We need a low robot for warehouses where pickers still walk to the racks. It should drive under a loaded rack, lift it, take it to a packing station and set it down. Payload is 1000 kg and the lift is 60 mm, done in under 3 seconds. The load's centre of gravity can be up to 1 m above the floor and 100 mm off centre. The racks are square, with 330 mm clear underneath and 1000 mm clear between the corner legs both ways. A rack has to keep its heading while the robot turns underneath it, because the aisles are too tight to swing one. There are code labels on the floor and one under the middle of each rack, and the robot must read both.

It runs indoors on dry, level concrete with joints and dips up to 5 mm, at 1.6 m/s or better with a full load. People walk in the same aisles, so it has to meet ISO 3691-4. I want an 8-hour shift on one charge and a recharge within 2 hours from our 48 V docking chargers. Keep the empty robot under 280 kg so that our service trolley can take it.

We plan on 2,000 a year. This is a mid-priced machine: cost matters, but a robot stuck under a rack costs the customer more. If one dies with its lift down, a technician must still be able to reach the battery plugs and fuses. How it's made and who supplies the parts is up to you.

The designer's answer:

**Room under the rack**

The rack gives me 330 mm of height. I set the lowered top at 306 mm, which leaves 24 mm. Raised, it stands at 366 mm and the rack's feet hang 36 mm off the floor. The robot also has to turn between the legs, whose inner corners lie 500 × √2 = 707 mm from the centre. A body 1180 mm long and about 807 mm wide, with well-rounded corners, sweeps a radius of 620 mm and leaves 87 mm.

To turn about its own centre it needs two drive wheels at mid-length, steered by their speed difference. Steered wheels would add two more axes in a body that has no height to spare.

**Grip, loaded and empty**

I design for a total of 1,250 kg. A stop at 0.8 m/s² takes 1.0 kN at the tyres. The usual answer is sprung drive wheels between fixed casters. For a friction of 0.28 the springs would have to press with 3.6 kN, but the empty robot weighs only about 2.4 kN and would be lifted off its casters.

So each drive wheel shares a rocker with a front caster, and its load grows with the payload. The rocker pivots 200 mm ahead of the axle. The rear casters touch the floor 405 mm behind the axle and the front ones 355 mm ahead of it. The pivots take 405/605 of a centred load and the wheels take 155/355 of that, which makes 29%, or 3.6 kN. With the payload 100 mm to the rear this falls to about 2.9 kN, and the stop needs a friction of 0.35. The rocker swings 2.25° each way, which is 8 mm at the wheel, so a 5 mm dip is followed.

The pivots also set the tipping line. If power fails, the brakes give 2 × 3.2 N m × 20 / 0.11 m = 1.16 kN, and rolling resistance adds 0.18 kN, which makes 1.08 m/s². That moves the resultant of a load 1 m high by 110 mm. With the 100 mm offset it lies at 210 mm, 10 mm past the pivots, and the robot's own weight has to hold it. About 200 kg of the robot rest on the pivots and the rear casters, with their centre some 270 mm behind the pivots, and that holds 200 × 270 / 1000 = 54 mm.

But 3.2 N m is a brake's least torque, and one of 5 N m would put the resultant 63 mm past the pivots. So I buy the motors with a brake of 4 N m at most. Two of them give 1.45 kN, which makes 1.31 m/s² with rolling resistance and puts the resultant 34 mm past. Of the 20 mm left, the reducers' drag takes about 6 mm and the push of the body's own mass about 4 mm.

Each 220 mm wheel has a 750 W, 48 V braked servo and a 20:1 planetary reducer. Together they give 2 × 45 / 0.11 = 818 N. Accelerating at 0.5 m/s² takes 625 N, and rolling resistance at 1.5% takes 184 N. At 1.8 m/s the motor turns at 3,130 rpm, and it allows 3,500.

**Sixty millimetres of lift**

Four ball screws would do it with about a quarter less peak torque, but four nuts would have to be kept in step by a chain. I choose four cranks of 32 mm throw on two cross shafts, joined by two tie rods. They push the lift frame up through short links, and four 25 mm posts guide it. The cranks swing from 70° below level to 70° above: 2 × 32 × sin 70° = 60.1 mm.

With frame, ring and plate the lifted mass is about 1,055 kg, so the peak torque is about 10.35 kN × 0.032 m = 331 N m. The motor type used for the wheels drives a 64:1 reducer and a 20/60 gear pair, 192:1 in all, and gives 400 N m after losses. Its brake holds 3.2 × 192 = 614 N m. At 90°/s the stroke takes 1.6 s plus ramps. Two limit switches mark the ends, and screw heads on the gear meet an iron abutment 5° beyond them.

**Holding the heading, with a view upward**

The plate turns on a four-point ball ring. An offset load in a stop tilts it with 9.81 kN × 0.1 m + 0.8 kN × 0.66 m = 1.5 kN m. On a 446 mm ball circle that is a couple of 3.4 kN. A 200 mm ring would see 7.5 kN and would leave no room for the 160 x 220 mm opening through which the camera looks up at the rack's label. The camera stays on the lift frame, so no wire crosses to the turning plate.

A 400 W servo, a 40:1 reducer and a 22-tooth pinion on the ring's 174 teeth give 300 N m. Bringing a rack of about 200 kg m² to 45°/s in one second takes 160 N m.

**Stopping for people**

A safety scanner looks over a low front deck, 230 mm up. I tip it down 2.5°, so the beam is at 187 mm at the end of the 0.9 m field and at 121 mm at the end of the 2.4 m field. Both are below a 200 mm lying test body. From 1.8 m/s the stop takes 1.8² / 1.6 = 2.0 m plus response time.

Scanner, stop buttons and bumper strips go to a bought safety controller, not to the processor. It ramps the drives down, then removes torque and opens the contactor. Reversing and turning on the spot are held to a creep of 0.045 m/s at the wheels, because only the bumper guards the rear. It has 11 to 13 mm of foam over its strip, and a stop from 0.15 m/s would take up to 14 mm. In a turn on the spot the corners creep at 0.045 × 620 / 369 = 0.076 m/s. Even if the tyres grip for only 0.8 m/s², they stop in 0.076² / 1.6 = 3.6 mm, and 0.04 s of response adds 3 mm. The price is time: a quarter turn takes 13 s and a metre in reverse 22 s.

**Iron below, plastic above**

The chassis is one ductile iron sand casting. A welded frame would be lighter, but it would need dozens of brackets set in jigs. At 2,000 a year a pattern pays, and the seats for bearings, pivots and posts are milled on one body. The price is an 8 mm floor, so that the iron runs across so wide a plate. Rockers, hubs and bearing blocks are cast in the same iron, and the lift frame in A356 to save lifted mass. Cranks, links and tie rods are cut from plate and faced. Shells, covers and liners are injection-moulded with draft on their walls. Motors, reducers, casters, slewing ring, sensors and drives are bought.

The 48 V, 36 Ah lithium iron phosphate pack sits low at the rear. A rail on the left carries the turntable's motor leads and the control board's 48 V supply, with some signals; the one on the right carries only signals and 5 and 24 V supplies. Flexible loops cross the rockers and the lift.

Assembly goes upward: posts and dowels, rockers and wheels, lift drive, then the cross shafts built up on the bench. The lift frame is lowered over its posts and pinned. Electronics, battery, bumpers and shells follow, then ring, covers and plate. The rear cover hooks under two headed posts, and its two screws lie outside the plate's outline, so it slides off with the lift down.

**Against the brief**

- Payload and lift: met by calculation, 60.1 mm with 400 N m against 331; a load test is still to be done.
- Lift time: met, about 2 s.
- Rack fit: met, with 24 mm above and 87 mm to the legs while turning. After a quarter turn under a rack the 1046 mm plate lies across the body, so it has to be lowered and turned back in line before the robot drives out between legs 1000 mm apart.
- Heading: met, with 300 N m against 160. Code labels: both cameras have a free view, but their lenses stand only about 60 mm above the floor and 90 mm below the rack, so reading is to be tested.
- Load 1 m high and 100 mm off centre: met in a stop from full speed, with the resultant at 100 + 82 = 182 mm. On the brakes alone it lies 10 mm past the pivots at their least torque and 34 mm past at their upper limit of 4 N m. By calculation the robot's own weight still holds that, but a power cut at full speed under this load is to be tested. To be tested in a stop from creep, which uses peak torque: 2 × 100 / 0.11 = 1.8 kN, or 1.6 m/s² with rolling resistance, puts the load's resultant 63 mm past the pivots, and the robot's own weight may not hold that. The body can rock then, but not tip: at 0.045 m/s robot and load carry 1250 × 0.045² / 2 = 1.3 J, and to pass over the pivots the load would have to rise √(1000² + 100²) − 1000 = 5 mm, which takes 49 J. A lower torque limit at creep has to end the rocking: at 0.8 m/s² the stop still takes only 7 mm.
- Speed: met, 1.8 m/s.
- 5 mm dips: not met yet. The drive wheels follow them, with 8 mm of travel. The rear casters are fixed to the chassis, though. When one hangs over a dip, the drive wheel on the other side loses about half its load. With the payload 100 mm to the rear it loses nearly all: its pivot keeps 6.6 − 12.3 / 2 = 0.5 kN. So the rear casters need a rocking beam, which isn't in the model yet, and braking there is to be tested.
- 8 hours: to be tested. 48 × 36 = 1,730 Wh allows an average of 216 W. Driving loaded takes 184 × 1.8 = 331 W at the wheels alone, so I need your share of driving time.
- Recharge: met if the docking chargers give 25 A: 36 Ah / 25 A = 1.4 h plus the taper.
- Mass: met. I specify 250 kg: my sum of the parts is about 248 kg, and the iron floor is the main reason.
- Battery plugs with the lift down: met. With the rear cover off they lie 38 mm below the deck, and a hand has 84 mm between deck and plate. Fuses: not met. The power board's three are uncovered but lie 140 mm below the deck, so reaching them is to be tested. Those of the 24 V branches are on the control board, under the front cover, whose screws the plate hides. They have to move to the rear. The pack's maker must say how its 60 A fuse is reached.
- ISO 3691-4: not met yet, and to be tested once a slow start and the rack's legs are guarded. Within 0.6 m of the bumper the beam is above 200 mm, so only the depth camera and the bumper find someone who lies down before a standing robot. At creep the longest stop takes 7 mm and the foam is at least 11 mm thick, but it can't squeeze flat and part of it goes before the strip closes, so the force on a leg has to be measured. The first 0.6 m after every standstill must be driven at creep too, which costs 13 s. The processor can do that, but the safety controller can't hold it to it: no signal tells it that the wheels stood, or how far they have rolled since. How the drives report this safely, and over which pins and wires, has to be worked out, and the model doesn't have it. A carried rack is over 1000 mm wide and the bumpers 806 mm, so in reverse its legs pass beside them unguarded. They need a sensor of their own.
- Cost: not costed.

Other weak spots: the 24 V converter and the light boards may overheat in hot air with everything switched on, so that needs a trial on the first unit. Small shrinkage spots are likely in the lift frame's nose and the rocker's caster pad. The warp of the large mouldings is not worked out. The wheel brakes release only with 24 V, so a robot with a dead pack needs a spare one on its plugs before it can be pushed out. The lift has no hand release, so a way to wind a raised rack down has to be added. The caster openings have no splash guards, so this stays a robot for dry floors.

design.py (build123d, millimetres) builds the pieces and their assembly, and ends with product, the parts list, where each made piece names the folder of its shop programs. Its other words: bodies: what moves as one, the first standing still; joins: how the copies of a body hold; joints: a tree, each at 0 in the pose drawn; stops: copies that meet at the end of a range; loops: pins that close a linkage; couples: gears, screws, belts and cables; rolls: how it runs on the floor; order: each copy with the way it comes from, and how far; show: about six seconds of the product at work; along: threaded on before the wire is fixed; carries: the load of its use; yearly: how many are made in a year; spec: the ratings, loads, sizes and flows of such a product; drives: what moves each axis; tools: tool points with their payload; harnesses: wires and cables with their ends, holds and runs, cut to length. Part 1 of 4:

FILE: design.py
from functools import cache
from math import acos, asin, atan2, cos, degrees, hypot, pi, radians, sin, sqrt, tan

from build123d import *


# Body in plan: straight sides, round corners, bowed ends. Lengths and set-backs are given for the rear, then the front
REAR, FRONT = 0, 1
HALF_L, CORNER_X = (573, 577), (363, 355)
HALF_W, CORNER_R = 400, 175
CORNER_Y = HALF_W - CORNER_R
END_R = [((l - x) ** 2 + CORNER_Y**2 - CORNER_R**2) / (2 * (l - x - CORNER_R)) for l, x in zip(HALF_L, CORNER_X)]
END_ANGLE = [degrees(asin(CORNER_Y / (r - CORNER_R))) for r in END_R]

CLEARANCE, FLOOR_Z, SKIRT_Z, SHOULDER_Z, DECK_Z, ROOF_Z = 25, 33, 72, 195, 208, 256
WALL, DRAFT, LEAN, SEAM, INSIDE_R = 3, 1, 5, 0.5, 1.5

# Shells and end panels
DECK_INSET, DECK_BACK, LEDGE = 21, (6, 30), 10
SHELL_WALL = (4, WALL)  # the rear shell has no broad shoulder to stiffen it and to lead the melt round
SHELL_START, SHOULDER_BLEND = 126, 6
SCOOP_Z, SCOOP_INSET, SCOOP_BACK, SILL_Z = (104, 186), -12, (21, 30), 114
PANEL_Y, PANEL_Z, PANEL_INSET, PANEL_BACK = 352, 163, -5, (0, 9)
PANEL_FOOT_Y, PANEL_BEVEL, FACET_ANGLE, FACET_EDGE = (300, PANEL_Y), 11, 44, 2.6
CHIN_Y, CHIN_Z, CHIN_SLOPE = 80, 135, 1.3
NOSE_Y, NOSE_INSET = 97, 16
EYE_W, EYE_H, EYE_Z = 110, 44, 166
BUTTONS, BUTTON_D = [(-231, 128), (-199, 128), (-231, 96), (-199, 96)], 19
SOUND_HOLE, SOUND_D = (-148, 137), 8
FRONT_STOP, REAR_STOP, STOP_D, STOP_BODY = (230, 125), (-258, 125), 22, 24
DISH_FLOOR, DISH_MOUTH, DISH_R, DISH_DEPTH, DISH_WINDOW = (56, 42), (80, 52), 14, 21, (80, 56)  # sinks each stop button behind its bumper
SCREEN_AT, SCREEN_SIZE = (135, 122), (76, 48)
CHARGE_AT, CHARGE_SIZE, CHARGE_BACK, CHARGE_FLOOR, CHARGE_SCREWS, FUNNEL = (0, 116), (84, 48), 546, 557, 20, 7
PANEL_SCREWS, PANEL_BOSS, PANEL_GATE = [(-272, 86), (-68, 86), (68, 86), (272, 86)], 7.5, (2.6, 7)
SCREEN_SCREWS = [(SCREEN_AT[0] + side * (SCREEN_SIZE[0] / 2 + 9), SCREEN_AT[1]) for side in (-1, 1)]
SHELL_POSTS = [(138, -356), (284, -356), (458, -238), (458, 238), (284, 356), (138, 356)]
SHELL_POST, COVER_POST, RAIL_POST, POST_AF, POST_STUD = 140, 200, 120, 12, 14

# Covers and wheel arches
CROWN_GAP = 6
ARCH_R, ARCH_IN, ARCH_BACK, ARCH_EDGE = 143, 122, 250, 2.5
TOWER = [(35, 285), (102, 266), (166, 238), (187, 245), (258, 243), (400, 75)]
TOWER_LEAN, TOWER_BLEND, HOOD_BACK, HOOD_Z, HOOD_BEVEL = 5, 2, 34, 241, 15
SCANNER_X, SCANNER_HOLE, SCAN_Z = 497, 85, 230
SCAN_DIP = 2.5  # the beam falls to 187 at the short field's end and 121 at the long one's, under the 200 of a lying person (ISO 3691-4)
FRONT_POSTS = [(335, -118), (282, -178), (282, 178), (335, 118)]
# The rear cover hooks under two headed posts and has two screws outside the plate, so it comes off with the plate down
REAR_POSTS, HOOK_POSTS, LOCK_POSTS = [(356, -160), (356, 160)], [(140, -262), (140, 262)], [(500, -216), (500, 216)]
HOOK_NECK, HOOK_HEAD, HOOK_SLIDE = (6, 4), (11, 2), 12

# Light strips and bumpers
STRIP_X, STRIP_H, STRIP_TAB, STRIP_EDGES = 222, 26, 24, (8, 31)
BUMPER_X, BUMPER_Z, BUMPER_DEPTH, BUMPER_INSET, BUMPER_BACK = 348, (27, 69), 18, -3, (-18, -6)
SKIRT_Y = 402
RIBBON = (5, 14)
# Each bumper snaps into the dovetail of a bent aluminium rail, whose flange is screwed onto the chassis
EDGE_RAIL_Z, EDGE_RAIL_T, EDGE_FLANGE, DOVETAIL, RIM_GAP = (28, 68), 2, (16, 3), (5, 0.8), 1
EDGE_SCREW_INSET, EDGE_SCREW_Y, EDGE_SCREW_ANGLE, EDGE_HOLE, EDGE_NOTCH, LEAD_HOLE = 9, (40, 190), 50, 6.5, 16, 8

# Drive wheels
WHEEL_R, TYRE_IN, TYRE_W, TYRE_EDGE, TYRE_LIP, TRACK = 110, 102, 56, 5, 4, 738
CAP_R, CAP_CROWN_R, CAP_CROWN, CAP_PCDS = 101, 82, 1.5, (62, 152)
CAP_BOSS, CAP_GAP = 7.5, 0.3
AMBER_R, AMBER_L, AMBER_W, AMBER_ANGLE = 72, 48, 22, 114
HUB_IN, HUB_SEAT_R, HUB_WEB, HUB_SPIGOT, HUB_PCD = 84, 81, 10, 40, 63

# Lift plate and camera bezel
PLATE_L, PLATE_W, PLATE_END_R, PLATE_CORNER_R = 1046, 736, 660, 135
PLATE_Z, PLATE_T, PLATE_BREAK, FACING_T, SUNK = 292, 12, 1, 2, 5
OPENING_D, BEZEL_D = 330, 300
WELL, WELL_R, WELL_BEVEL = (160, 220), 20, 10
WELL_FLOOR, BEZEL_SCREWS = (76, 110), (40, 76)
POCKET_X, POCKET = -389, (98, 150)
PLUG_D, PLUG_PCD, PLUG_COUNT, PLUG_GRID = 34, 480, 12, (684, 536)
PLUG_SEAT, PLUG_SUNK, PLUG_LEAD = PLUG_D - 0.5, 3, 0.5  # the plugs are pushed in dry; a blade in the gap round each lifts it out, and it is used again

# Rockers and casters
ROCKER_Y, ROCKER_W, ROCKER_WEB, ROCKER_SWING = 290, 30, 20, 2.25
# The body stands on the rear casters and these pivots, and the tyres carry 30% of the weight. The rated load may lie 120 off centre and 1200 high
# in a full stop, and 290 off centre at rest; from 255 ahead the body leans on the lower buffers
PIVOT_X, PIVOT_Z, PIVOT_D, PIVOT_W, PIVOT_L, PIVOT_FLATS, PIVOT_SCREWS = 200, 85, 25, 60, 112, 18, 88
REDUCER_PILOT, REDUCER_PCD, ROCKER_HUB, ROCKER_FLATS = 100, 124, 143, 132
CASTER_X, CASTER_Z, CASTER_PLATE, CASTER_HOLES, CASTER_T = 380, 105, (102, 114), (67, 92), 6  # the standard 4 x 4.5 inch plate; a driver passes beside the wheels
CASTER_D, CASTER_TREAD, CASTER_TRAIL, CASTER_ROOM = 75, 28, 25, 78
BRIDGE_T, BRIDGE_HOLES = 15, (192, 36)
BEAM_Z, CHEEK_Z, BUFFER_X, BUFFER_H, BUFFER_GAP, BUFFER_GIVE = 72, 54, -100, 15, 12, 2
TAIL_T, ANVIL_X, KEEPER, KEEPER_X, KEEPER_SCREWS = 13, -78, (38, 78, 10), -95, 56
SPLASH_X, SPLASH_Z = 122, 100
LINER_R, LINER_T, LINER_Y, LINER_Z, LINER_SLOT, LINER_SCREW = 124, 2.5, (331, 397), SPLASH_Z + 2, 108, (135, 337)
BUSH_WALL = 1.5

# Lift
SHAFTS_X, SHAFT_Z, SHAFT_D, JOURNAL_D, GEAR_SEAT_D = (140, -180), 135, 38, 30, 35
THROW, TIE_THROW, CRANK_START, LINK_L, LINK_SHIFT = 32, 60, -70, 113, 20
CRANK_Y, CRANK_T, LINK_T, PIN_D, EYE_R, TIE_RISE = 156, 20, 15, 20, 19, 22  # cranks, links and tie rods are faced to thickness, within 0.05
BLOCK_Y, BLOCK_W, BLOCK_FOOT, BLOCK_SCREWS, BLOCK_DOWELS, SEAT_Z = 120, 26, 16, 100, 56, 78
BEARING_D, BEARING_W, BEARING_SEAT, BEARING_FLOAT = 62, 16, 62.02, 0.3  # 6206 in H7; the outer rings float, clear of their shoulders
MODULE, LIFT_TEETH, LIFT_PINION_TEETH, GEAR_Y, GEAR_W, BACKLASH = 3, 60, 20, 60, 30, 0.2
BRACKET_Y, BRACKET_T, BRACKET_R, BRACKET_Z, BRACKET_FOOT = 36, 20, 62, 62, 82
BRACKET_SCREWS, BRACKET_DOWELS = [(-46, 38), (14, 68)], [(-46, 68), (14, 38)]
DOWEL_SLOT, DOWEL_DEPTH = (7, 6), 10  # the second dowel of each foot stands in a slot that points at the first
LIFT_PILOT, LIFT_PCD = 80, 100
GUIDE_X, GUIDE_Y, GUIDE_D, GUIDE_Z, SOCKET_Z, GUIDE_BOSS_D, GUIDE_BOSS_Z = 222, 198, 25, (38, 286), 78, 44, 186
FLAG_R, FLAG_ANGLE, SWITCH_Y, KEY_ANGLE = 50, 200, 34, CRANK_START - 135
DOG_R, DOG_HEAD, ABUTMENT_T, OVERRUN = 70, 18, 18, 5
LIFT_PINION_X = SHAFTS_X[1] - MODULE * (LIFT_TEETH + LIFT_PINION_TEETH) / 2
CRANK_PIN = (THROW * cos(radians(CRANK_START)), SHAFT_Z + THROW * sin(radians(CRANK_START)))
TIE_PIN = (-TIE_THROW * sin(radians(CRANK_START)), SHAFT_Z + TIE_THROW * cos(radians(CRANK_START)))
LINK_ANGLE = degrees(acos((LINK_SHIFT - CRANK_PIN[0]) / LINK_L))
LUG_X, LUG_Z = SHAFTS_X[0] + LINK_SHIFT, CRANK_PIN[1] + LINK_L * sin(radians(LINK_ANGLE))
SHIM, CRANK_TIGHT = 2, 0.03  # the crank's bore is R7
END_PLAY, CLIP_T, PIN_HEAD, SHAFT_CAP, SHAFT_PILOT = 0.5, 1.2, 2.5, (35, 2.5), (16, 4)
LINK_Y, TIE_Y = CRANK_Y + CRANK_T + BUSH_WALL + SHIM, CRANK_Y - BUSH_WALL - SHIM
FORK_Y, FORK_GAP = LINK_Y + (LINK_T - BUSH_WALL) / 2, LINK_T + BUSH_WALL + END_PLAY
PIN_GRIP = CRANK_T + FORK_GAP + 2 * SHIM
SNUG_R, SNUG_NOTCH = 14.5, 8  # a screw head beside each slip-fit pin lies in a notch of its head, so that it turns in the bush only

# Lift frame and turntable
FRAME_Z, FRAME_TOP, FRAME_R, BAR_Z, BAR_W = 239, 258, 222, 226, 84
RING_BORE, RING_PCD, RING_TEETH, TURN_PINION_TEETH, TEETH_Z, TEETH_W = 386, 410, 174, 22, 264, 20
TURN_X = MODULE * (RING_TEETH + TURN_PINION_TEETH) / 2
TURN_PILOT, TURN_PCD, TURN_SHAFT, TURN_HUB, FRAME_NOSE, RING_SPIGOT = 60, 70, 20, (40, 12), 96, (RING_BORE - 0.1, 3)
GUARD_R, GUARD_NOSE, GUARD_EAR, GUARD_H, GUARD_SKIRT, GUARD_GAP, GUARD_SCREWS = 272, 54, 29, 30, 60, 3, (372, 332)
HOME_AT = (240, -24)
CAMERA_EARS, LENS_D = 84, 40

# Battery and electrics
BATTERY, BATTERY_X, PAD_Z, STRAP_W, STRAP_Y, STRAP_GAP = (140, 390, 160), -439, 38, 40, 214, 4
SHEET, STOUT = 2, 3
TRAY_X, TRAY_Y, TRAY_Z, TRAY_SCREWS = (250, 458), 190, 51, [(440, -165), (440, 165)]
CONTROL_BOARD, CONTROL_X, CONTROL_HOLES = (100, 200), 402, [(x, y) for y in (-94, 0, 94) for x in (-44, 44)]
POWER_BOARD, POWER_AT, POWER_HOLES = (98, 100), (-297, 172, 66), (88, 90)
POWER_BOSS, CREEPAGE = 9, 2.5  # all copper stays so far from the iron bosses, which are cast within 1
CONTACTOR, CONTACTOR_AT, CONTACTOR_PINS, POWER_PIN = (37, 50, 50), (-26, -2), [(-10, 16), (10, 16)], 5
FUSES = [(14.5, 28), (14.5, 0), (-30, -34)]
BOARD_T, STANDOFF = 1.6, 8
COMPUTER, COMPUTER_AT, COMPUTER_HOLES = (68, 100, 40), (288, -104), (56, 110)
SAFETY, SAFETY_AT, SAFETY_HOLES = (68, 84, 40), (288, 110), (56, 92)
AERIAL_AT, AERIAL_BASE, AERIAL_H = (395, -170), 22, 140
DOCK_W, DOCK_T, DOCK_SCREWS = 110, 5, [(523, -36), (523, 36)]
DRIVE, DRIVE_X, DRIVE_Y, DRIVE_HOLES = (104, 100, 42), -212, 320, (84, 114)
SHELF_X, SHELF_Y, SHELF_Z, SHELF_WAIST, SHELF_SCREWS = (468, 546), 58, 154, (70, 135), [(505, -77), (505, 77)]
EYE_X, EYE_SCREWS, SCANNER_SCREWS = 534, 45, 40
RAIL_HOLES, RAIL_Y, RAIL_Z, RAIL_W, RAIL_TIES = (-250, 280), 236, 175, 18, (-230, -115, 0, 115, 230)
RAILS = [(0, -RAIL_Y, RAIL_Z), (0, RAIL_Y, RAIL_Z), (-15, -68, SEAT_Z)]

LOW, HIGH = (Align.CENTER, Align.CENTER, Align.MIN), (Align.CENTER, Align.CENTER, Align.MAX)
CUT, KEEP, ASIDE = Mode.SUBTRACT, Mode.INTERSECT, Mode.PRIVATE
SIDES = (-1, 1)
PITCH = {3: 0.5, 4: 0.7, 5: 0.8, 6: 1, 8: 1.25, 10: 1.5, 12: 1.75}  # ISO 261, coarse
PASS = {3: 3.4, 4: 4.5, 5: 5.5, 6: 6.6, 8: 9, 10: 11}  # ISO 273, medium


def polar(r, angle, x=0, y=0):
    return (x + r * cos(radians(angle)), y + r * sin(radians(angle)))


def circle_of(d, count, start=0, x=0, y=0):
    return [polar(d / 2, start + 360 * k / count, x, y) for k in range(count)]


def grid_of(length, width, x=0, y=0):
    return [(x + i * length / 2, y + j * width / 2) for j in SIDES for i in SIDES]


def mirrored(places):
    return [(x, side * y) for side in SIDES for x, y in places]


def rearward(places):
    return [(-x, -y) for x, y in places]


def slope(angle):
    return tan(radians(angle))


def polygon(points, radius=0):
    area = sum(a[0] * b[1] - a[1] * b[0] for a, b in zip(points, points[1:] + points[:1]))
    with BuildSketch() as s:
        Polygon(*(points if area > 0 else points[::-1]), align=None)
        if radius:
            fillet(s.vertices(), radius)
    return s.sketch


def oblong(length, width, radius=0, x=0, y=0):
    with BuildSketch() as s:
        with Locations((x, y)):
            RectangleRounded(length, width, radius) if radius else Rectangle(length, width)
    return s.sketch


def lever(a, ra, b, rb):
    """Two eyes and the tangents between them."""
    way = degrees(atan2(b[1] - a[1], b[0] - a[0]))
    spread = degrees(acos((ra - rb) / hypot(b[0] - a[0], b[1] - a[1])))
    with BuildSketch() as s:
        with BuildLine():
            first = ThreePointArc(*(polar(ra, way + t, *a) for t in (spread, 180, -spread)))
            second = ThreePointArc(*(polar(rb, way + t, *b) for t in (-spread, 0, spread)))
            Line(first @ 1, second @ 0)
            Line(second @ 1, first @ 0)
        make_face()
    return s.sketch


def pad(sketch, start, end, taper=0, mode=Mode.ADD, on=Plane.XY):
    """Extrudes a sketch between two levels of a plane; with taper it narrows toward the end."""
    faces = [on.offset(start) * (f if f.normal_at().Z * (end - start) > 0 else -f) for f in sketch.faces()]
    return extrude(faces, amount=abs(end - start), taper=taper, mode=mode)


def blend(*levels, mode=Mode.ADD, on=Plane.XY):
    """A ruled loft through (level, sketch) pairs."""
    return loft([on.offset(level) * sketch.face() for level, sketch in levels], ruled=True, mode=mode)


def posts(places, d, start, end, taper=0, mode=Mode.ADD, on=Plane.XY):
    """Round bosses between two levels of a plane, d across at their end."""
    root = d + 2 * abs(end - start) * slope(taper)
    with Locations(*(on.location * Location((*p, start), (0 if end > start else 180, 0, 0)) for p in places)):
        if taper:
            return Cone(root / 2, d / 2, abs(end - start), align=LOW, mode=mode)
        return Cylinder(d / 2, abs(end - start), align=LOW, mode=mode)


def holes(places, d, start, end, on=Plane.XY):
    posts(places, d, start, end, mode=CUT, on=on)


def tapped(places, d, start, end, on=Plane.XY):
    """Blind threads, with the core drilled three pitches further."""
    holes(places, d, start, end, on)
    holes(places, core_drill(d), start, end + 3 * PITCH[d] * (1 if end > start else -1), on)


def core_drill(d):
    return round(d - PITCH[d] + 0.01, 1)


def countersunk(places, d, top, bottom):
    """Seats for ISO 10642 heads."""
    holes(places, PASS[d], top, bottom)
    posts(places, PASS[d], top, top - (2.24 * d - PASS[d]) / 2, 45, CUT)


def turned(profile, mode=Mode.ADD):
    """Revolves a (radius, z) outline about z."""
    return revolve(Plane.XZ * polygon(profile), Axis.Z, mode=mode)


# ---------------------------------------------------------------- Skin

def plan(front, inset=0, back=0, start=-10):
    """One end of the body in plan, drawn in by inset and set back along x."""
    r, x = CORNER_R - inset, CORNER_X[front] - back
    corner = [polar(r, a, x, CORNER_Y) for a in (90, 60, END_ANGLE[front])]
    other = [(u, -v) for u, v in corner]
    with BuildSketch() as s:
        with BuildLine():
            Polyline(corner[0], (start, HALF_W - inset), (start, inset - HALF_W), other[0])
            ThreePointArc(*other)
            ThreePointArc(other[2], (HALF_L[front] - inset - back, 0), corner[2])
            ThreePointArc(*corner[::-1])
        make_face()
    return s.sketch


def lean(z):
    return (z - SKIRT_Z) * slope(LEAN)


@cache
def hull(front, inset=0, back=0, low=SKIRT_Z, high=SHOULDER_Z):
    """The body's leaning wall, as a solid."""
    with BuildPart() as p:
        blend(*((z, plan(front, inset + lean(z), back)) for z in (low, high)))
    return p.part


def on_end(front, y, z, inset=PANEL_INSET, backs=PANEL_BACK):
    """The plane that touches the bowed end at y, z; its normal points out and its x lies level."""
    r = END_R[front] - inset - lean(z)
    a = asin(y / r)
    return Plane((HALF_L[front] - END_R[front] - backs[front] + r * cos(a), y, z), x_dir=(-sin(a), cos(a), 0), z_dir=(cos(a), sin(a), slope(LEAN)))


def both_sides(half):
    return half + [(-y, z) for y, z in half[::-1]]


def along_x(outline, start=380, end=600):
    """A prism through the end of the body, drafted to draw forward."""
    with BuildPart() as p:
        pad(outline, end, start, 0.6, on=Plane.YZ)
    return p.part


def chin(top, grow):
    """Half the outline of the nose's lower part, from the level top downward."""
    return [(CHIN_Y + (top - CHIN_Z) * CHIN_SLOPE + 1.6 * grow, top), (CHIN_Y + 0.3 * grow, CHIN_Z - grow)]


def sills(depth, front):
    """A cone on each corner: the scoop's floor slopes out at 45 degrees."""
    low, top = SCOOP_Z[0] - 14, SILL_Z + 8
    with BuildPart() as p:
        posts(mirrored([(CORNER_X[front], CORNER_Y)]), 2 * (CORNER_R - lean(SCOOP_Z[0]) + SCOOP_Z[0] - top - sqrt(2) * depth), low, top, 45)
    return p.part


def scoop(depth, front):
    """The recess for the end panel, which runs out on the corners."""
    low, top, edge = SCOOP_Z[0] - 8, SCOOP_Z[1] + depth, PANEL_FOOT_Y[front] + 1.5 + depth
    with BuildPart() as p:
        add(along_x(polygon(both_sides([(HALF_W + 10, low), (HALF_W + 10, top)] + (chin(top, -depth) if front else [])))))
        add(sills(depth, front), mode=CUT)
        add(along_x(polygon(both_sides([(edge, 50), (edge, SILL_Z + 12)]))))
        add(hull(front, SCOOP_INSET + depth, SCOOP_BACK[front], 40, 200), mode=CUT)
    return p.part


def nose_plan(grow):
    """The tongue of the deck that runs out to the nose."""
    with BuildSketch() as s:
        add(plan(FRONT, NOSE_INSET - grow))
        add(polygon([(490, -NOSE_Y - 30 - grow), (580, 15 - NOSE_Y - grow), (580, NOSE_Y - 15 + grow), (490, NOSE_Y + 30 + grow)]), mode=KEEP)
    return s.sketch


def deck_plan(grow, front, start=-10):
    with BuildSketch() as s:
        add(plan(front, DECK_INSET - grow, DECK_BACK[front], start))
        if front:
            add(nose_plan(grow))
    return s.sketch


@cache
def shell_body(depth, front):
    """The shell as a solid, depth under its outer face."""
    knee, top = SHOULDER_Z - 0.8 * depth, DECK_Z - 2 * min(depth, WALL)
    with BuildPart() as p:
        blend((SKIRT_Z - depth, plan(front, depth + lean(SKIRT_Z - depth))), (knee, plan(front, depth + lean(knee))),
              (top, plan(front, DECK_INSET - 1 + depth / 6, DECK_BACK[front] * (1 - front * depth / 10))))
        fillet([edge for edge in p.edges().filter_by_position(Axis.Z, knee - 0.1, knee + 0.1) if edge.center().X > 0], SHOULDER_BLEND - depth)
        if front:
            with BuildPart(mode=ASIDE) as brow:
                flank = lambda y, rise: polygon(both_sides([(y + 26 - depth, knee - 5 + rise), (y - depth, top + rise)]))
                blend((500, flank(NOSE_Y + 28, 0.4 * depth)), (580, flank(NOSE_Y - 12, 0.1 * depth)), on=Plane.YZ)
                add(hull(front, depth, 0, 150, 220), mode=KEEP)
            add(brow.part)
        add(scoop(depth, front), mode=CUT)
    return p.part


def barrel(depth=0, outer=HALF_W + 20):
    """The drum of the left wheel arch."""
    with BuildPart() as p:
        posts([(0, WHEEL_R)], 2 * (ARCH_R - depth - (outer - HALF_W) * slope(0.7)), depth - ARCH_BACK - 2 * depth, -outer, 0.7, on=Plane.XZ)
    return p.part


def panel_seat(front, y, z):
    """Where a panel's boss meets the shell."""
    return round(on_end(front, y, z, SCOOP_INSET, SCOOP_BACK).origin.X + abs(y) / 150 + 0.5, 1)


def strip_end(grow=0):
    """The left light strip's stretch of the wall, in plan."""
    y = polar(CORNER_R, END_ANGLE[FRONT], CORNER_X[FRONT], CORNER_Y)[1]
    return polygon([(STRIP_X - grow, y - grow), (600, y - grow), (600, 450), (STRIP_X - grow, 450)])


def shell_gates(front):
    """On the ledge's edge; they are drilled away."""
    inset = DECK_INSET + LEDGE - 1
    return mirrored([((250, 220)[front], HALF_W - inset), polar(END_R[front] - inset, (120, 170)[front] / radians(END_R[front]), HALF_L[front] - END_R[front] - DECK_BACK[front])])


def wheel_opening(grow=0):
    """Its edges spread toward the floor, behind the arch."""
    return lever((0, 0), SHELL_START + 7 + grow, (0, WHEEL_R), SHELL_START + grow)


def shell(front, drilled=True):
    seat = DECK_Z - WALL
    if front:
        windows = [oblong(EYE_W - 4, EYE_H - 6, 6, 0, EYE_Z), oblong(118, 72, 6, -190, 114), oblong(*DISH_WINDOW, DISH_R, FRONT_STOP[0] - 4, FRONT_STOP[1] - 1)]
    else:
        windows = [oblong(CHARGE_SIZE[0] + 16, CHARGE_SIZE[1] + 16, 6, *CHARGE_AT), oblong(SCREEN_SIZE[0] + 22, SCREEN_SIZE[1] + 16, 6, *SCREEN_AT),
                   oblong(*DISH_WINDOW, 8, REAR_STOP[0] + 4, REAR_STOP[1] - 1)]
    with BuildPart() as p:
        add(shell_body(0, front))
        add(shell_body(SHELL_WALL[front], front), mode=CUT)
        pad(deck_plan(0, front, -20), seat, DECK_Z + 1, mode=CUT)
        with BuildSketch(Plane.XY.offset(seat + 1)):  # the ledge, with a tab for each post
            add(plan(front, DECK_INSET + LEDGE, DECK_BACK[front], -20))
            for x, y in SHELL_POSTS:
                add(lever((x, y), 11, (x + 50 * (x > CORNER_X[front]), y * 1.1), 20), mode=CUT)
            if front:
                add(oblong(SCANNER_HOLE + 8, SCANNER_HOLE + 8, 12, SCANNER_X))
        extrude(amount=-WALL - 2, mode=CUT)
        countersunk(SHELL_POSTS, 4, seat, seat - WALL)
        if drilled:
            holes(shell_gates(front), 5, seat, seat - WALL)
        with BuildSketch(Plane.XZ):  # wheel openings
            add(wheel_opening())
        extrude(amount=HALF_W + 10, both=True, mode=CUT)
        for window in windows:
            add(along_x(window, 460), mode=CUT)
        for y, z in PANEL_SCREWS:
            posts([(y, z)], 10, panel_seat(front, y, z), panel_seat(front, y, z) - PANEL_BOSS, on=Plane.YZ)
        holes(PANEL_SCREWS, 4, 480, 580, Plane.YZ)
        if front:
            for notch in (strip_end(SEAM), strip_end(SEAM).mirror(Plane.XZ)):
                pad(notch, SKIRT_Z - 1, SKIRT_Z + STRIP_H + SEAM, 0.6, CUT)
    return p.part


def make_front_shell():
    return shell(FRONT)


def make_rear_shell():
    return shell(REAR)


def facets(depth):
    """What the flat facets take off the front panel's ends, which run down to the scoop above its sills."""
    reach = CORNER_R - SCOOP_INSET - lean(SILL_Z) + FACET_EDGE - depth
    face = Plane((*polar(reach, FACET_ANGLE, CORNER_X[FRONT] - SCOOP_BACK[FRONT], CORNER_Y), SILL_Z), x_dir=polar(1, FACET_ANGLE + 90), z_dir=(*polar(1, FACET_ANGLE), slope(LEAN)))
    with BuildPart() as p:
        pad(oblong(160, 80, 0, 0, 20), 0, 30, on=face)
        mirror(about=Plane.XZ)
        add(sills(depth, FRONT), mode=CUT)
    return p.part


@cache
def panel_body(depth, front):
    """The end panel as a solid, depth under its outer face."""
    low, top, edge = SKIRT_Z + depth, PANEL_Z + 1 - depth, PANEL_Y - depth
    notch = (strip_end(-SEAM).bounding_box().min.Y if front else PANEL_FOOT_Y[REAR]) - depth
    step = (SKIRT_Z + STRIP_H if front else SILL_Z) + depth
    half = [(notch, low), (notch, step), (edge, step), *([(edge, SILL_Z + 4)] if front else []), (edge - 4, top - 6 + depth / 2), (edge - 9 + depth / 2, top)]
    bevel = PANEL_Z - PANEL_BEVEL - depth / 2
    with BuildPart() as p:
        blend(*((z, plan(front, PANEL_INSET + depth + lean(z), PANEL_BACK[front] + back)) for z, back in ((60, 0), (bevel, 0), (bevel + PANEL_BEVEL + 2, PANEL_BEVEL + 1))))
        pad(polygon(both_sides(half + (chin(top, 1.5 + depth) if front else []))), 430, 600, 0.6, KEEP, Plane.YZ)
        if front:
            add(facets(depth), mode=CUT)
    return p.part


def dish(depth, front):
    """The stop button's recess as a solid, depth under its face; it is wide enough for finger and thumb to turn the head."""
    flares = [(mouth - floor) / 2 / DISH_DEPTH for mouth, floor in zip(DISH_MOUTH, DISH_FLOOR)]
    size = lambda rise: (floor + 2 * (rise * flare + depth * hypot(1, flare)) for floor, flare in zip(DISH_FLOOR, flares))
    with BuildPart() as p:
        blend(*((rise - DISH_DEPTH, oblong(*size(rise), DISH_R + depth)) for rise in (-depth, DISH_DEPTH + 2)), on=on_end(front, *(REAR_STOP, FRONT_STOP)[front]))
    return p.part


def panel_holes(front):
    """The plane and diameter of each round hole; the stop button's is the last."""
    flush = [*((b, BUTTON_D) for b in BUTTONS), (SOUND_HOLE, SOUND_D)] if front else [(s, PASS[4]) for s in SCREEN_SCREWS]
    return [*((on_end(front, *at), d) for at, d in flush), (on_end(front, *(REAR_STOP, FRONT_STOP)[front]).offset(-DISH_DEPTH), STOP_D)]


def panel_gate(front):
    """A land on the lower edge, where the gate is trimmed."""
    return HALF_L[front] - SCOOP_INSET - SCOOP_BACK[front] + 1.7


def panel(front, drilled=True):
    with BuildPart() as p:
        add(panel_body(0, front))
        add(panel_body(WALL, front), mode=CUT)
        add(hull(front, SCOOP_INSET - 0.3, SCOOP_BACK[front], 40, 200), mode=CUT)
        pad(oblong(*PANEL_GATE, 0, panel_gate(front)), SKIRT_Z + SEAM, SKIRT_Z + WALL)
        with BuildPart(mode=ASIDE) as cup:
            add(dish(WALL, front))
            add(panel_body(WALL / 2, front), mode=KEEP)
        add(cup.part)
        add(dish(0, front), mode=CUT)
        for y, z in PANEL_SCREWS:
            with BuildPart(mode=ASIDE) as boss:
                posts([(y, z)], 7, panel_seat(front, y, z) + 20, panel_seat(front, y, z), DRAFT, on=Plane.YZ)
                add(panel_body(WALL / 2, front), mode=KEEP)
            add(boss.part)
            holes([(y, z)], 2.8, panel_seat(front, y, z), panel_seat(front, y, z) + 9, Plane.YZ)
        if not front:
            for size, at in ((CHARGE_SIZE, CHARGE_AT), (SCREEN_SIZE, SCREEN_AT)):
                add(along_x(oblong(size[0] + 2, size[1] + 2, 5, *at), 500), mode=CUT)
        for face, d in panel_holes(front) if drilled else []:
            holes([(0, 0)], d, 2, -WALL - 2, face)
    return p.part


def make_front_panel():
    return panel(FRONT)


def make_rear_panel():
    return panel(REAR)


def hood(depth, front):
    """The raised part of a cover as a solid: a wedge at the front, which the scanner sees past; all of the rear."""
    foot, top = DECK_Z - WALL - depth, ROOF_Z - depth
    with BuildPart() as p:
        if front:
            half = [(-40, TOWER[0][1]), *TOWER]
            with BuildSketch(Plane.XY.offset(foot)) as s:
                add(polygon([(x, -y) for x, y in half] + half[::-1]))
                offset(amount=depth * slope(TOWER_LEAN) - depth - 0.01, kind=Kind.INTERSECTION)
                fillet(s.vertices().filter_by_position(Axis.X, 200, 500), 20 - depth)
            extrude(amount=top - foot, taper=TOWER_LEAN)
        else:
            inset = DECK_INSET + 1.5 + depth
            blend((foot, plan(REAR, inset, HOOD_BACK)), (HOOD_Z - 0.4 * depth, plan(REAR, inset + 3, HOOD_BACK)), (top, plan(REAR, inset + 3 + HOOD_BEVEL - 0.6 * depth, HOOD_BACK)))
        fillet([edge for edge in p.edges() if abs((edge @ 0 - edge @ 1).Z) < 0.1 and edge.center().Z > DECK_Z and edge.center().X > 0], INSIDE_R + WALL - depth)
    return p.part


def arch_limit(out):
    """The room between the two arches' faces, which lean in a little."""
    with BuildPart() as p:
        pad(oblong(500, 2 * (HALF_W + 0.3 + out)), SKIRT_Z + SEAM, 270, 0.6)
    return p.part


def frame_plan():
    """The lift frame in plan: ring seat, fork pads, four arms and the nose for the turning drive."""
    with BuildSketch() as s:
        Circle(FRAME_R)
        add(oblong(2 * (LUG_X + 28), 2 * FORK_Y + PIN_GRIP + 16, 6))
        for x, y in grid_of(2 * GUIDE_X, 2 * GUIDE_Y):
            add(lever((x / 2, y / 2), 40, (x, y), GUIDE_BOSS_D / 2 + 2))
        add(lever((150, 0), FRAME_NOSE / 2 + 16, (TURN_X, 0), FRAME_NOSE / 2))
    return s.sketch


def cover(front):
    with BuildPart() as arch:
        add(barrel())
        add(arch_limit(WALL), mode=KEEP)
        fillet(arch.faces().sort_by(Axis.Y)[-1].edges().filter_by(GeomType.LINE, reverse=True), ARCH_EDGE)
        edge = HALF_W - DECK_INSET - 1
        flank = [(HALF_W + 2, 50), (HALF_W + 2, WHEEL_R + 4), (HALF_W + 0.3 - lean(WHEEL_R + 4), WHEEL_R + 4), (HALF_W + 0.3 - lean(SHOULDER_Z), SHOULDER_Z + 0.2),
                 (edge + 2.3, DECK_Z + 0.3), (edge, DECK_Z + 0.3), (edge, DECK_Z - WALL)]
        with BuildPart(mode=CUT):  # under the deck it laps over the shell
            pad(polygon(both_sides(flank)), -200, 200, on=Plane.YZ)
            add(arch_limit(0), mode=KEEP)
        holes([(0, WHEEL_R)], 2 * ARCH_IN, 30 - HALF_W, -10 - HALF_W, Plane.XZ)
    with BuildPart() as wheel_room:
        add(barrel(WALL))
        add(arch_limit(0), mode=KEEP)
    with BuildPart() as p:
        pad(deck_plan(-SEAM, front), DECK_Z - WALL, DECK_Z)
        add(hood(0, front))
        if front:
            fillet([edge for edge in inside_corners(p.part) if abs(edge.center().Z - DECK_Z) < 0.1], TOWER_BLEND)
        add([arch.part, arch.part.mirror(Plane.XZ)])
        add([hood(WALL, front), wheel_room.part, wheel_room.part.mirror(Plane.XZ)], mode=CUT)
        pad(polygon([(-200, 0), (CROWN_GAP / 2 + 2.5, 0), (CROWN_GAP / 2 - 0.5, 300), (-200, 300)]), -450, 450, mode=CUT, on=Plane.XZ)
        with BuildSketch(Plane.XY.offset(ROOF_Z)):  # the gear guard rises through the roof
            add(guard_plan(-GUARD_GAP), rotation=0 if front else 180)
        extrude(amount=-WALL, mode=CUT)
        if front:
            countersunk(FRONT_POSTS, 4, ROOF_Z, ROOF_Z - WALL)
            pad(oblong(SCANNER_HOLE, SCANNER_HOLE, 10, SCANNER_X), DECK_Z, DECK_Z - WALL, mode=CUT)
        else:
            countersunk(LOCK_POSTS, 4, DECK_Z, DECK_Z - WALL)
            with BuildSketch(Plane.XY.offset(ROOF_Z)):  # keyholes
                with Locations(*((x - HOOK_SLIDE / 2, y) for x, y in HOOK_POSTS)):
                    SlotCenterToCenter(HOOK_SLIDE + 2, HOOK_NECK[0] + 1)
                with Locations(*((x - HOOK_SLIDE, y) for x, y in HOOK_POSTS)):
                    Circle(HOOK_HEAD[0] / 2 + 1.5)
            extrude(amount=-WALL, mode=CUT)
    return p.part


def make_front_cover():
    return cover(FRONT)


def make_rear_cover():
    return cover(REAR)


STRIP_SCREWS = [(STRIP_X + 18, HALF_W - STRIP_TAB), *(polar(CORNER_R - STRIP_TAB, a, CORNER_X[FRONT], CORNER_Y) for a in (88, 34))]


def make_light_lens():
    """The left lens, about its middle height; turned over, it is the right one."""
    h = STRIP_H / 2 - 0.2
    with BuildPart() as p:
        blend((-h, plan(FRONT, 0.6)), (0, plan(FRONT, -0.2)), (h, plan(FRONT, 0.6)))
        blend((-h, plan(FRONT, 3.7)), (0, plan(FRONT, 4)), (h, plan(FRONT, 3.7)), mode=CUT)
        with BuildSketch() as tabs:
            with Locations(*STRIP_SCREWS):
                Circle(6)
            for (x, y), a in zip(STRIP_SCREWS, (90, 88, 34)):
                add(lever((x, y), 6, polar(30, a, x, y), 9))
            add(plan(FRONT, 2), mode=KEEP)
        extrude(amount=1, both=True)
        with BuildPart(mode=KEEP):
            for end in SIDES:
                pad(strip_end(), 0, end * STRIP_H, DRAFT)
        holes(STRIP_SCREWS, PASS[3], -1, 1)
    return p.part


def bumper_path(front):
    return Wire(plan(front, BUMPER_INSET, BUMPER_BACK[front], BUMPER_X + 1).edges().sort_by(Axis.X)[1:])


def bumper_section():
    """The plane across the bumper's right end: x outward from its face, y up."""
    return Plane((BUMPER_X + 1, BUMPER_INSET - HALF_W, 0), x_dir=(0, -1, 0), z_dir=(-1, 0, 0))


def bumper(front):
    """Safety edge of skinned foam; a light push squeezes the switch strip in its channel against the rail."""
    low, high = BUMPER_Z
    mid, back, neck = (low + high) / 2, -BUMPER_DEPTH, DOVETAIL[0] - BUMPER_DEPTH
    heel = EDGE_RAIL_Z[1] - EDGE_RAIL_T
    foot = [(-12, high), (neck, heel - DOVETAIL[1]), (back, heel), (back + 0.2, mid + 9), (back + RIBBON[0], mid + 8)]
    with BuildPart() as p:
        with BuildSketch(bumper_section()):
            with BuildLine():
                Polyline(*foot, *((u, 2 * mid - z) for u, z in foot[::-1]))
                ThreePointArc((-12, low), (-5.5, low + 1.5), (-4, low + 5))
                ThreePointArc((-4, low + 5), (-0.5, low + 12), (-2, mid - 2))
                ThreePointArc((-2, mid - 2), (-0.5, mid), (0, mid + 3))
                ThreePointArc((0, mid + 3), (-3.5, high - 7), (-12, high))
            make_face()
        sweep(path=bumper_path(front))
    return p.part


def make_front_bumper():
    return bumper(FRONT)


def make_rear_bumper():
    return bumper(REAR)


EDGE_RAIL_INSET, EDGE_SEAT_Z = BUMPER_INSET + BUMPER_DEPTH + EDGE_RAIL_T, EDGE_RAIL_Z[1] - EDGE_FLANGE[1]


def bumper_rail_section():
    """A channel with two undercut lips, and a flange that reaches in over the chassis' rim."""
    (low, high), web, (depth, barb) = EDGE_RAIL_Z, -BUMPER_DEPTH, DOVETAIL
    back, inner = web - EDGE_RAIL_T, web - EDGE_RAIL_T - EDGE_FLANGE[0]
    return [(back, low), (web + depth, low), (web + depth, low + EDGE_RAIL_T + barb), (web, low + EDGE_RAIL_T), (web, high - EDGE_RAIL_T), (web + depth, high - EDGE_RAIL_T - barb),
            (web + depth, high), (inner, high), (inner, EDGE_SEAT_Z), (back, EDGE_SEAT_Z)]


def rail_web(front):
    """Where the web's outer face crosses the middle of the robot."""
    return HALF_L[front] - BUMPER_INSET - BUMPER_BACK[front] - BUMPER_DEPTH


def on_rail_corner(front, inset, angle):
    return polar(CORNER_R - EDGE_RAIL_INSET - inset, angle, CORNER_X[front] - BUMPER_BACK[front], CORNER_Y)


def bumper_screws(front):
    r = END_R[front] - EDGE_RAIL_INSET - EDGE_SCREW_INSET
    on_bow = [polar(r, degrees(asin(y / r)), HALF_L[front] - END_R[front] - BUMPER_BACK[front]) for y in EDGE_SCREW_Y]
    return mirrored([*on_bow, on_rail_corner(front, EDGE_SCREW_INSET, EDGE_SCREW_ANGLE)])


def rail_notches():
    """The middle lines of the notches where the lights' bosses pass the front rail's flange."""
    angles = [degrees(atan2(y - CORNER_Y, x - CORNER_X[FRONT] + BUMPER_BACK[FRONT])) for x, y in STRIP_SCREWS[1:]]
    return list(zip(*(mirrored([on_rail_corner(FRONT, inset, a) for a in angles]) for inset in (EDGE_FLANGE[0] + EDGE_NOTCH, EDGE_NOTCH / 2 + 0.2))))


def bumper_rail(front):
    with BuildPart() as p:
        with BuildSketch(bumper_section()):
            add(polygon(bumper_rail_section()))
        sweep(path=bumper_path(front))
        holes(bumper_screws(front), EDGE_HOLE, EDGE_SEAT_Z, EDGE_RAIL_Z[1])
        holes([(0, sum(BUMPER_Z) / 2)], LEAD_HOLE, rail_web(front) + 1, rail_web(front) - EDGE_RAIL_T - 1, Plane.YZ)
        for a, b in rail_notches() if front else []:
            pad(lever(a, EDGE_NOTCH / 2, b, EDGE_NOTCH / 2), EDGE_SEAT_Z, EDGE_RAIL_Z[1], mode=CUT)
    return p.part


def make_front_bumper_rail():
    return bumper_rail(FRONT)


def make_rear_bumper_rail():
    return bumper_rail(REAR)


def make_camera_window():
    """Dark pane that passes the depth camera's infrared, lapped onto the nose."""
    with BuildPart() as p:
        add(hull(FRONT, -2.5))
        add(hull(FRONT, 0), mode=CUT)
        pad(oblong(EYE_W + 8, EYE_H + 4, 7, 0, EYE_Z), 560, 580, 0.6, KEEP, Plane.YZ)
    return p.part


def make_tyre():
    """A round lip stands out past the hub, and the cap lies sunk in it."""
    with BuildPart() as p:
        posts([(0, 0)], 2 * WHEEL_R, -TYRE_W / 2, TYRE_W / 2 + TYRE_LIP)
        fillet(p.edges().filter_by(GeomType.CIRCLE), TYRE_EDGE)
        holes([(0, 0)], 2 * TYRE_IN, -TYRE_W / 2, TYRE_W / 2 + TYRE_LIP)
        fillet(p.faces().sort_by(Axis.Z)[-1].inner_wires()[0].edges(), TYRE_EDGE / 2)
    return p.part


CAP_HOLES = circle_of(CAP_PCDS[0], 3) + circle_of(CAP_PCDS[1], 3)[1:]  # the amber insert takes the sixth place


def make_wheel_cap():
    """A smooth disc with a raised crown; it stands on the hub's web by a boss under each screw."""
    top, foot = WALL + CAP_CROWN, HUB_FACE + HUB_WEB - TYRE_W / 2
    with BuildPart() as p:
        turned([(0, CAP_CROWN), (CAP_CROWN_R - 1, CAP_CROWN), (CAP_CROWN_R + 1, CAP_GAP), (CAP_R, CAP_GAP), (CAP_R, WALL - 0.8), (CAP_R - 0.8, WALL),
                (CAP_CROWN_R + 2, WALL), (CAP_CROWN_R, top), (0, top)])
        posts(CAP_HOLES, CAP_BOSS, CAP_CROWN, foot, DRAFT)
        with BuildSketch(Plane.XY.offset(WALL)):
            with Locations((AMBER_R, 0)):
                SlotOverall(AMBER_L + 0.4, AMBER_W + 0.4)
        extrude(amount=2, mode=CUT)
        countersunk(CAP_HOLES, 3, top, CAP_CROWN)
        posts(CAP_HOLES, PASS[3], foot, CAP_CROWN, DRAFT, CUT)
    return p.part


def wheel_well(depth):
    """The left liner as a solid, depth under its outer face."""
    with BuildPart() as p:
        posts([(0, WHEEL_R)], 2 * (LINER_R - depth), -LINER_Y[1], -LINER_Y[0] - depth, DRAFT, on=Plane.XZ)
        fillet(p.edges().sort_by(Axis.Y)[0], INSIDE_R + LINER_T - depth)
    return p.part


LINER_SEAT = Plane((0, LINER_SCREW[1], LINER_Z), x_dir=(1, 0, 0), z_dir=(0, -slope(0.6), 1))


def liner_ears(grow=0):
    """An ear for each screw, which runs out along the hood's edge, in plan."""
    (x, y), (back, mouth) = LINER_SCREW, LINER_Y
    return polygon(both_sides([(u + grow, v) for u, v in ((x + 8, back), (x + 6, y + 8), (LINER_R + 5, y + 10), (LINER_R + 0.5, mouth))]))


def wheel_liner(drilled=True):
    """Shuts the well off from the drives: a hood on the chassis' two walls, and a back that straddles the reducer."""
    back = -LINER_Y[0]
    with BuildPart() as p:
        pad(liner_ears(), LINER_Z - WALL, LINER_Z + 2 * WALL)
        split(bisect_by=LINER_SEAT.offset(WALL), keep=Keep.BOTTOM)
        add(wheel_well(0))
        add(wheel_well(LINER_T), mode=CUT)
        split(bisect_by=LINER_SEAT)
        pad(polygon(both_sides([(SPLASH_X - 9, FLOOR_Z + 8), (SPLASH_X - 6, LINER_Z)])), back, back - LINER_T, on=Plane.XZ)
        pad(lever((0, 0), LINER_SLOT / 2, (0, WHEEL_R + 8), LINER_SLOT / 2), back, back - LINER_T, mode=CUT, on=Plane.XZ)
        if drilled:
            holes(LINER_FEET[2:], PASS[4], LINER_Z, LINER_Z + WALL)
    return p.part


def make_wheel_liner():
    return wheel_liner()


def make_amber_insert():
    with BuildPart() as p:
        with BuildSketch():
            SlotOverall(AMBER_L, AMBER_W)
        extrude(amount=2.5, taper=2)
        fillet(p.edges().group_by(Axis.Z)[-1], 0.8)
    return p.part


def plate_plan():
    with BuildSketch() as s:
        Rectangle(PLATE_L + 10, PLATE_W)
        for end in SIDES:
            with Locations(Location((end * (PLATE_L / 2 - PLATE_END_R), 0), 90)):
                Circle(PLATE_END_R, mode=KEEP)
        fillet(s.vertices(), PLATE_CORNER_R)
    return s.sketch


RING_HOLES, EYE_HOLES = circle_of(PLUG_PCD, PLUG_COUNT), grid_of(*PLUG_GRID)


def make_lift_plate():
    with BuildPart() as p:
        pad(plate_plan(), 0, PLATE_T)
        chamfer(p.edges().group_by(Axis.Z)[0], PLATE_BREAK)
        holes([(0, 0)], BEZEL_D + 4, 0, PLATE_T)
        holes([(0, 0)], OPENING_D, PLATE_T, PLATE_T - SUNK)
        pad(oblong(*POCKET, 6, POCKET_X), PLATE_T, PLATE_T - SUNK, mode=CUT)
        holes(RING_HOLES + EYE_HOLES, PLUG_SEAT, PLATE_T, PLATE_T - PLUG_SUNK)
        posts(RING_HOLES + EYE_HOLES, PLUG_SEAT, PLATE_T, PLATE_T - PLUG_LEAD, 45, CUT)
        countersunk(RING_HOLES, 8, PLATE_T - PLUG_SUNK, 0)
        holes(EYE_HOLES, 10, 0, PLATE_T)  # M10 for a rack adapter, or for eyes to lift the plate off
    return p.part


def make_top_facing():
    with BuildPart() as p:
        pad(plate_plan(), 0, FACING_T)
        holes([(0, 0)], OPENING_D, 0, FACING_T)
        pad(oblong(*POCKET, 6, POCKET_X), 0, FACING_T, mode=CUT)
        holes(RING_HOLES + EYE_HOLES, PLUG_D + 2, 0, FACING_T)
    return p.part


def make_facing_plug():
    with BuildPart() as p:
        posts([(0, 0)], PLUG_D, 0, PLUG_SUNK + FACING_T)
    return p.part


def make_rating_plate():
    with BuildPart() as p:
        pad(oblong(POCKET[0] - 8, POCKET[1] - 8, 4), 0, 0.5)
    return p.part


BEZEL_H = PLATE_Z + PLATE_T - SUNK - FRAME_Z - 3


def well(grow):
    """The camera well as a solid, with its bevelled mouth."""
    with BuildPart() as p:
        level = lambda z, size, r, less=0: (z, oblong(size[0] + 2 * (grow - less), size[1] + 2 * (grow - less), r + grow - less))
        blend(level(WALL - grow, WELL_FLOOR, 10, grow * 0.4), level(BEZEL_H - 7, WELL, WELL_R, WELL_BEVEL - grow * 0.3), level(BEZEL_H, WELL, WELL_R, -grow * 0.6))
    return p.part


def make_camera_bezel():
    with BuildPart() as p:
        posts([(0, 0)], BEZEL_D - 0.4, BEZEL_H - 8, BEZEL_H, 1.4)
        posts([(0, 0)], BEZEL_D - 2 * WALL, BEZEL_H - 8, BEZEL_H - WALL, 2, CUT)
        add(well(WALL))
        add(well(0), mode=CUT)
        holes([(0, 0)], LENS_D + 2, 0, WALL)
        countersunk(grid_of(*BEZEL_SCREWS), 4, WALL, 0)
    return p.part


# ---------------------------------------------------------------- Chassis above the skirt

GUIDES = grid_of(2 * GUIDE_X, 2 * GUIDE_Y)

BLOCK_HOLES = [p for x in SHAFTS_X for p in grid_of(BLOCK_SCREWS, 2 * BLOCK_Y, x)]
BLOCK_PINS = [p for x in SHAFTS_X for p in grid_of(BLOCK_DOWELS, 2 * BLOCK_Y, x)]
BRACKET_HOLES = [(LIFT_PINION_X + x, BRACKET_Y + y) for x, y in BRACKET_SCREWS]
BRACKET_PINS = [(LIFT_PINION_X + x, BRACKET_Y + y) for x, y in BRACKET_DOWELS]
PIVOT_HOLES = mirrored([(PIVOT_X, ROCKER_Y + end * PIVOT_SCREWS / 2) for end in SIDES])
PIVOT_TOP, PIVOT_SEAT, PIVOT_GAP = PIVOT_Z - 1, PIVOT_Z - PIVOT_FLATS / 2, PIVOT_W + 2 * BUSH_WALL + 0.3
PEDESTALS = mirrored(grid_of(*BRIDGE_HOLES, -CASTER_X, ROCKER_Y))
BUFFERS, ANVILS, KEEPERS = (mirrored([(x, ROCKER_Y)]) for x in (BUFFER_X, ANVIL_X, KEEPER_X))
KEEPER_HOLES = mirrored([(0, KEEPER_SCREWS / 2)])
KEEPER_FEET = [(x, y + v) for x, y in KEEPERS for _, v in KEEPER_HOLES]
# The rocker's tail plays between two buffers; when one has given, iron meets the anvil or the keeper
TAIL_Z = PAD_Z + BUFFER_H + BUFFER_GAP
ANVIL_Z, KEEPER_Z = PAD_Z + BUFFER_H - BUFFER_GIVE, TAIL_Z + TAIL_T + BUFFER_GAP + BUFFER_H
DRIVE_FEET = mirrored(grid_of(*DRIVE_HOLES, DRIVE_X, DRIVE_Y))
STRAP_HOLES, BATTERY_PADS = mirrored([(BATTERY_X, STRAP_Y)]), grid_of(110, 2 * BLOCK_Y, BATTERY_X)
CAMERA_HOLES = mirrored([(0, CAMERA_EARS / 2)])
SWITCH_HOLES = [(SHAFTS_X[1] + end * 26, SWITCH_Y - 22) for end in SIDES]
POWER_FEET = grid_of(*POWER_HOLES, *POWER_AT[:2])
SHELL_FEET, SHELL_FOOT_Z = SHELL_POSTS + rearward(SHELL_POSTS), DECK_Z - 2 * WALL - SHELL_POST
COVER_FEET, COVER_FOOT_Z = FRONT_POSTS + rearward(REAR_POSTS), ROOF_Z - WALL - COVER_POST
LOCK_FEET, LOCK_FOOT_Z = rearward(LOCK_POSTS), DECK_Z - WALL - SHELL_POST
HOOK_FEET, DOCK_FEET = rearward(HOOK_POSTS), rearward(DOCK_SCREWS)
RAIL_FEET, MIDDLE_FEET = mirrored([(x, RAIL_Y) for x in RAIL_HOLES]), [(RAILS[2][0] - x, RAILS[2][1]) for x in RAIL_HOLES]
EDGE_FEET, LINER_FEET = bumper_screws(FRONT) + rearward(bumper_screws(REAR)), grid_of(2 * LINER_SCREW[0], 2 * LINER_SCREW[1])

# places, diameter, faced height, thread, its depth (0: through)
BOSSES = [(PEDESTALS, 18, CASTER_Z, 8, 18), (KEEPER_FEET, 18, KEEPER_Z, 8, 18), (mirrored(STRIP_SCREWS), 11, SKIRT_Z + STRIP_H / 2 - 1, 3, 8),
          (BLOCK_HOLES, 24, SEAT_Z, 10, 18), (CAMERA_HOLES + MIDDLE_FEET, 12, SEAT_Z, 4, 11), (SWITCH_HOLES, 14, SEAT_Z, 5, 11), (DOCK_FEET, 18, SEAT_Z, 6, 14),
          (POWER_FEET, POWER_BOSS, POWER_AT[2], 3, 8), (BRACKET_HOLES, 26, BRACKET_Z, 10, 18), (SHELL_FEET, 16, SHELL_FOOT_Z, 8, 16), (LOCK_FEET, 16, LOCK_FOOT_Z, 8, 16),
          (RAIL_FEET, 16, RAIL_Z - RAIL_POST, 8, 16), (rearward(REAR_POSTS) + HOOK_FEET, 16, COVER_FOOT_Z, 8, 16),
          (FRONT_POSTS, 16, TRAY_Z, 8, 16), (TRAY_SCREWS + SHELF_SCREWS, 16, TRAY_Z, 6, 12), (EDGE_FEET, 12, EDGE_SEAT_Z, 5, 11), (LINER_FEET, 10, LINER_Z, 4, 11),
          (BUFFERS + STRAP_HOLES, 22, PAD_Z, 6, 0), (DRIVE_FEET, 18, PAD_Z, 5, 0)]
TAPS = [(places, top, d, depth) for places, _, top, d, depth in BOSSES] + [(PIVOT_HOLES, PIVOT_SEAT, 10, 20)]
# places, diameter, faced height
PADS = [(BLOCK_PINS, 14, SEAT_Z), (GUIDES, 40, SOCKET_Z), (BRACKET_PINS, 14, BRACKET_Z),
        ([(LIFT_PINION_X + end * 46, BRACKET_Y + 10) for end in SIDES], 18, BRACKET_Z), (BATTERY_PADS, 22, PAD_Z), (ANVILS, 16, ANVIL_Z)]
# from, to, height, thickness; each has its mirror image. The thick cross rib carries 930 N m between the rockers' pivots
CROSS_X = PIVOT_X + 4
RIBS = [((-561, BLOCK_Y), (-284, BLOCK_Y), 36, 26), ((-362, BLOCK_Y), (90, BLOCK_Y), 55, 12), ((CROSS_X, BLOCK_Y), (553, BLOCK_Y), 47, 12),
        ((-230, BLOCK_Y), (-70, BLOCK_Y), 73, 10), ((90, BLOCK_Y), (CROSS_X, BLOCK_Y), 72, 10),
        ((-284, GUIDE_Y), (GUIDE_X, GUIDE_Y), 55, 10), ((CROSS_X, 0), (CROSS_X, 246), 73, 18), ((PIVOT_X, 246), (PIVOT_X, 334), 50, 28),
        ((PIVOT_X, 334), (PIVOT_X, 398), 66, 8), ((-70, 0), (-70, GUIDE_Y), 70, 8), ((-284, 0), (-284, 398), 57, 10),
        ((-GUIDE_X, GUIDE_Y), (-230, BLOCK_Y), 70, 8), ((-284, 272), (-284, 308), 98, 8),
        ((-476, 272), (-476, 308), 98, 8), ((-476, 308), (-476, 346), 60, 8), ((-476, 272), (-517, 293), 60, 8),
        *(((end * (SPLASH_X - 2), LINER_SCREW[1]), (end * (LINER_SCREW[0] + 7), LINER_SCREW[1]), SPLASH_Z, 14) for end in SIDES),
        *(((end * SPLASH_X, 328), (end * SPLASH_X, y), top, t) for end in SIDES for y, top, t in ((386, SPLASH_Z, 8), (398, 66, 8)))]  # the walls of the wheel well
RIM_Z, RIM_T, CAST_FILLET, ROOT_FILLET, FLOOR_EYE = SKIRT_Z - 1.5, 9, 2, 5, 56  # the raw rim stays clear of the shells
SLIM_BOSS, FLARE = 18, 3  # slim bosses stand on a flared foot; ribs and the bosses that carry the lift have the root fillet
DRAINS = grid_of(490, 700) + grid_of(960, 60)


def chassis_plan(inset):
    with BuildSketch() as s:
        add(plan(FRONT, EDGE_RAIL_INSET + RIM_GAP + inset, BUMPER_BACK[FRONT]))
        add(plan(REAR, EDGE_RAIL_INSET + RIM_GAP + inset, BUMPER_BACK[REAR]), rotation=180)
        add(oblong(2 * (BUMPER_X - inset), 2 * (SKIRT_Y - inset), 6))
    return s.sketch


def rib(a, b, thickness):
    way = degrees(atan2(b[1] - a[1], b[0] - a[0]))
    return polygon([polar(thickness / 2, way + turn, *end) for end, turn in ((a, -90), (b, -90), (b, 90), (a, 90))])


def pivot_block(x, y):
    """A rocker's pedestal in plan, with stock on its inner face."""
    return oblong(40, 28, 5, x, y + (1 if y < (ROCKER_Y if y > 0 else -ROCKER_Y) else -1))


def inside_corners(part):
    """The edges where two faces meet in a hollow."""
    normals = {}
    for face in part.faces():
        for edge in face.edges():
            normals.setdefault(edge, []).append(face.normal_at(edge @ 0.5))
    return [edge for edge, n in normals.items() if n[0].cross(n[-1]).dot(edge % 0.5) < -0.3]


def rooted(shape):
    """A rib or boss with the fillet at its root."""
    box, level = shape.bounding_box(), FLOOR_Z - 0.2
    with BuildPart() as p:
        add(shape)
        pad(oblong(box.size.X + 4 * ROOT_FILLET, box.size.Y + 4 * ROOT_FILLET, 0, box.center().X, box.center().Y), FLOOR_Z - 2, level)
        fillet(inside_corners(p.part), min(ROOT_FILLET, box.max.Z - FLOOR_Z - 0.5))
        split(bisect_by=Plane.XY.offset(level + 0.1))
    return p.part
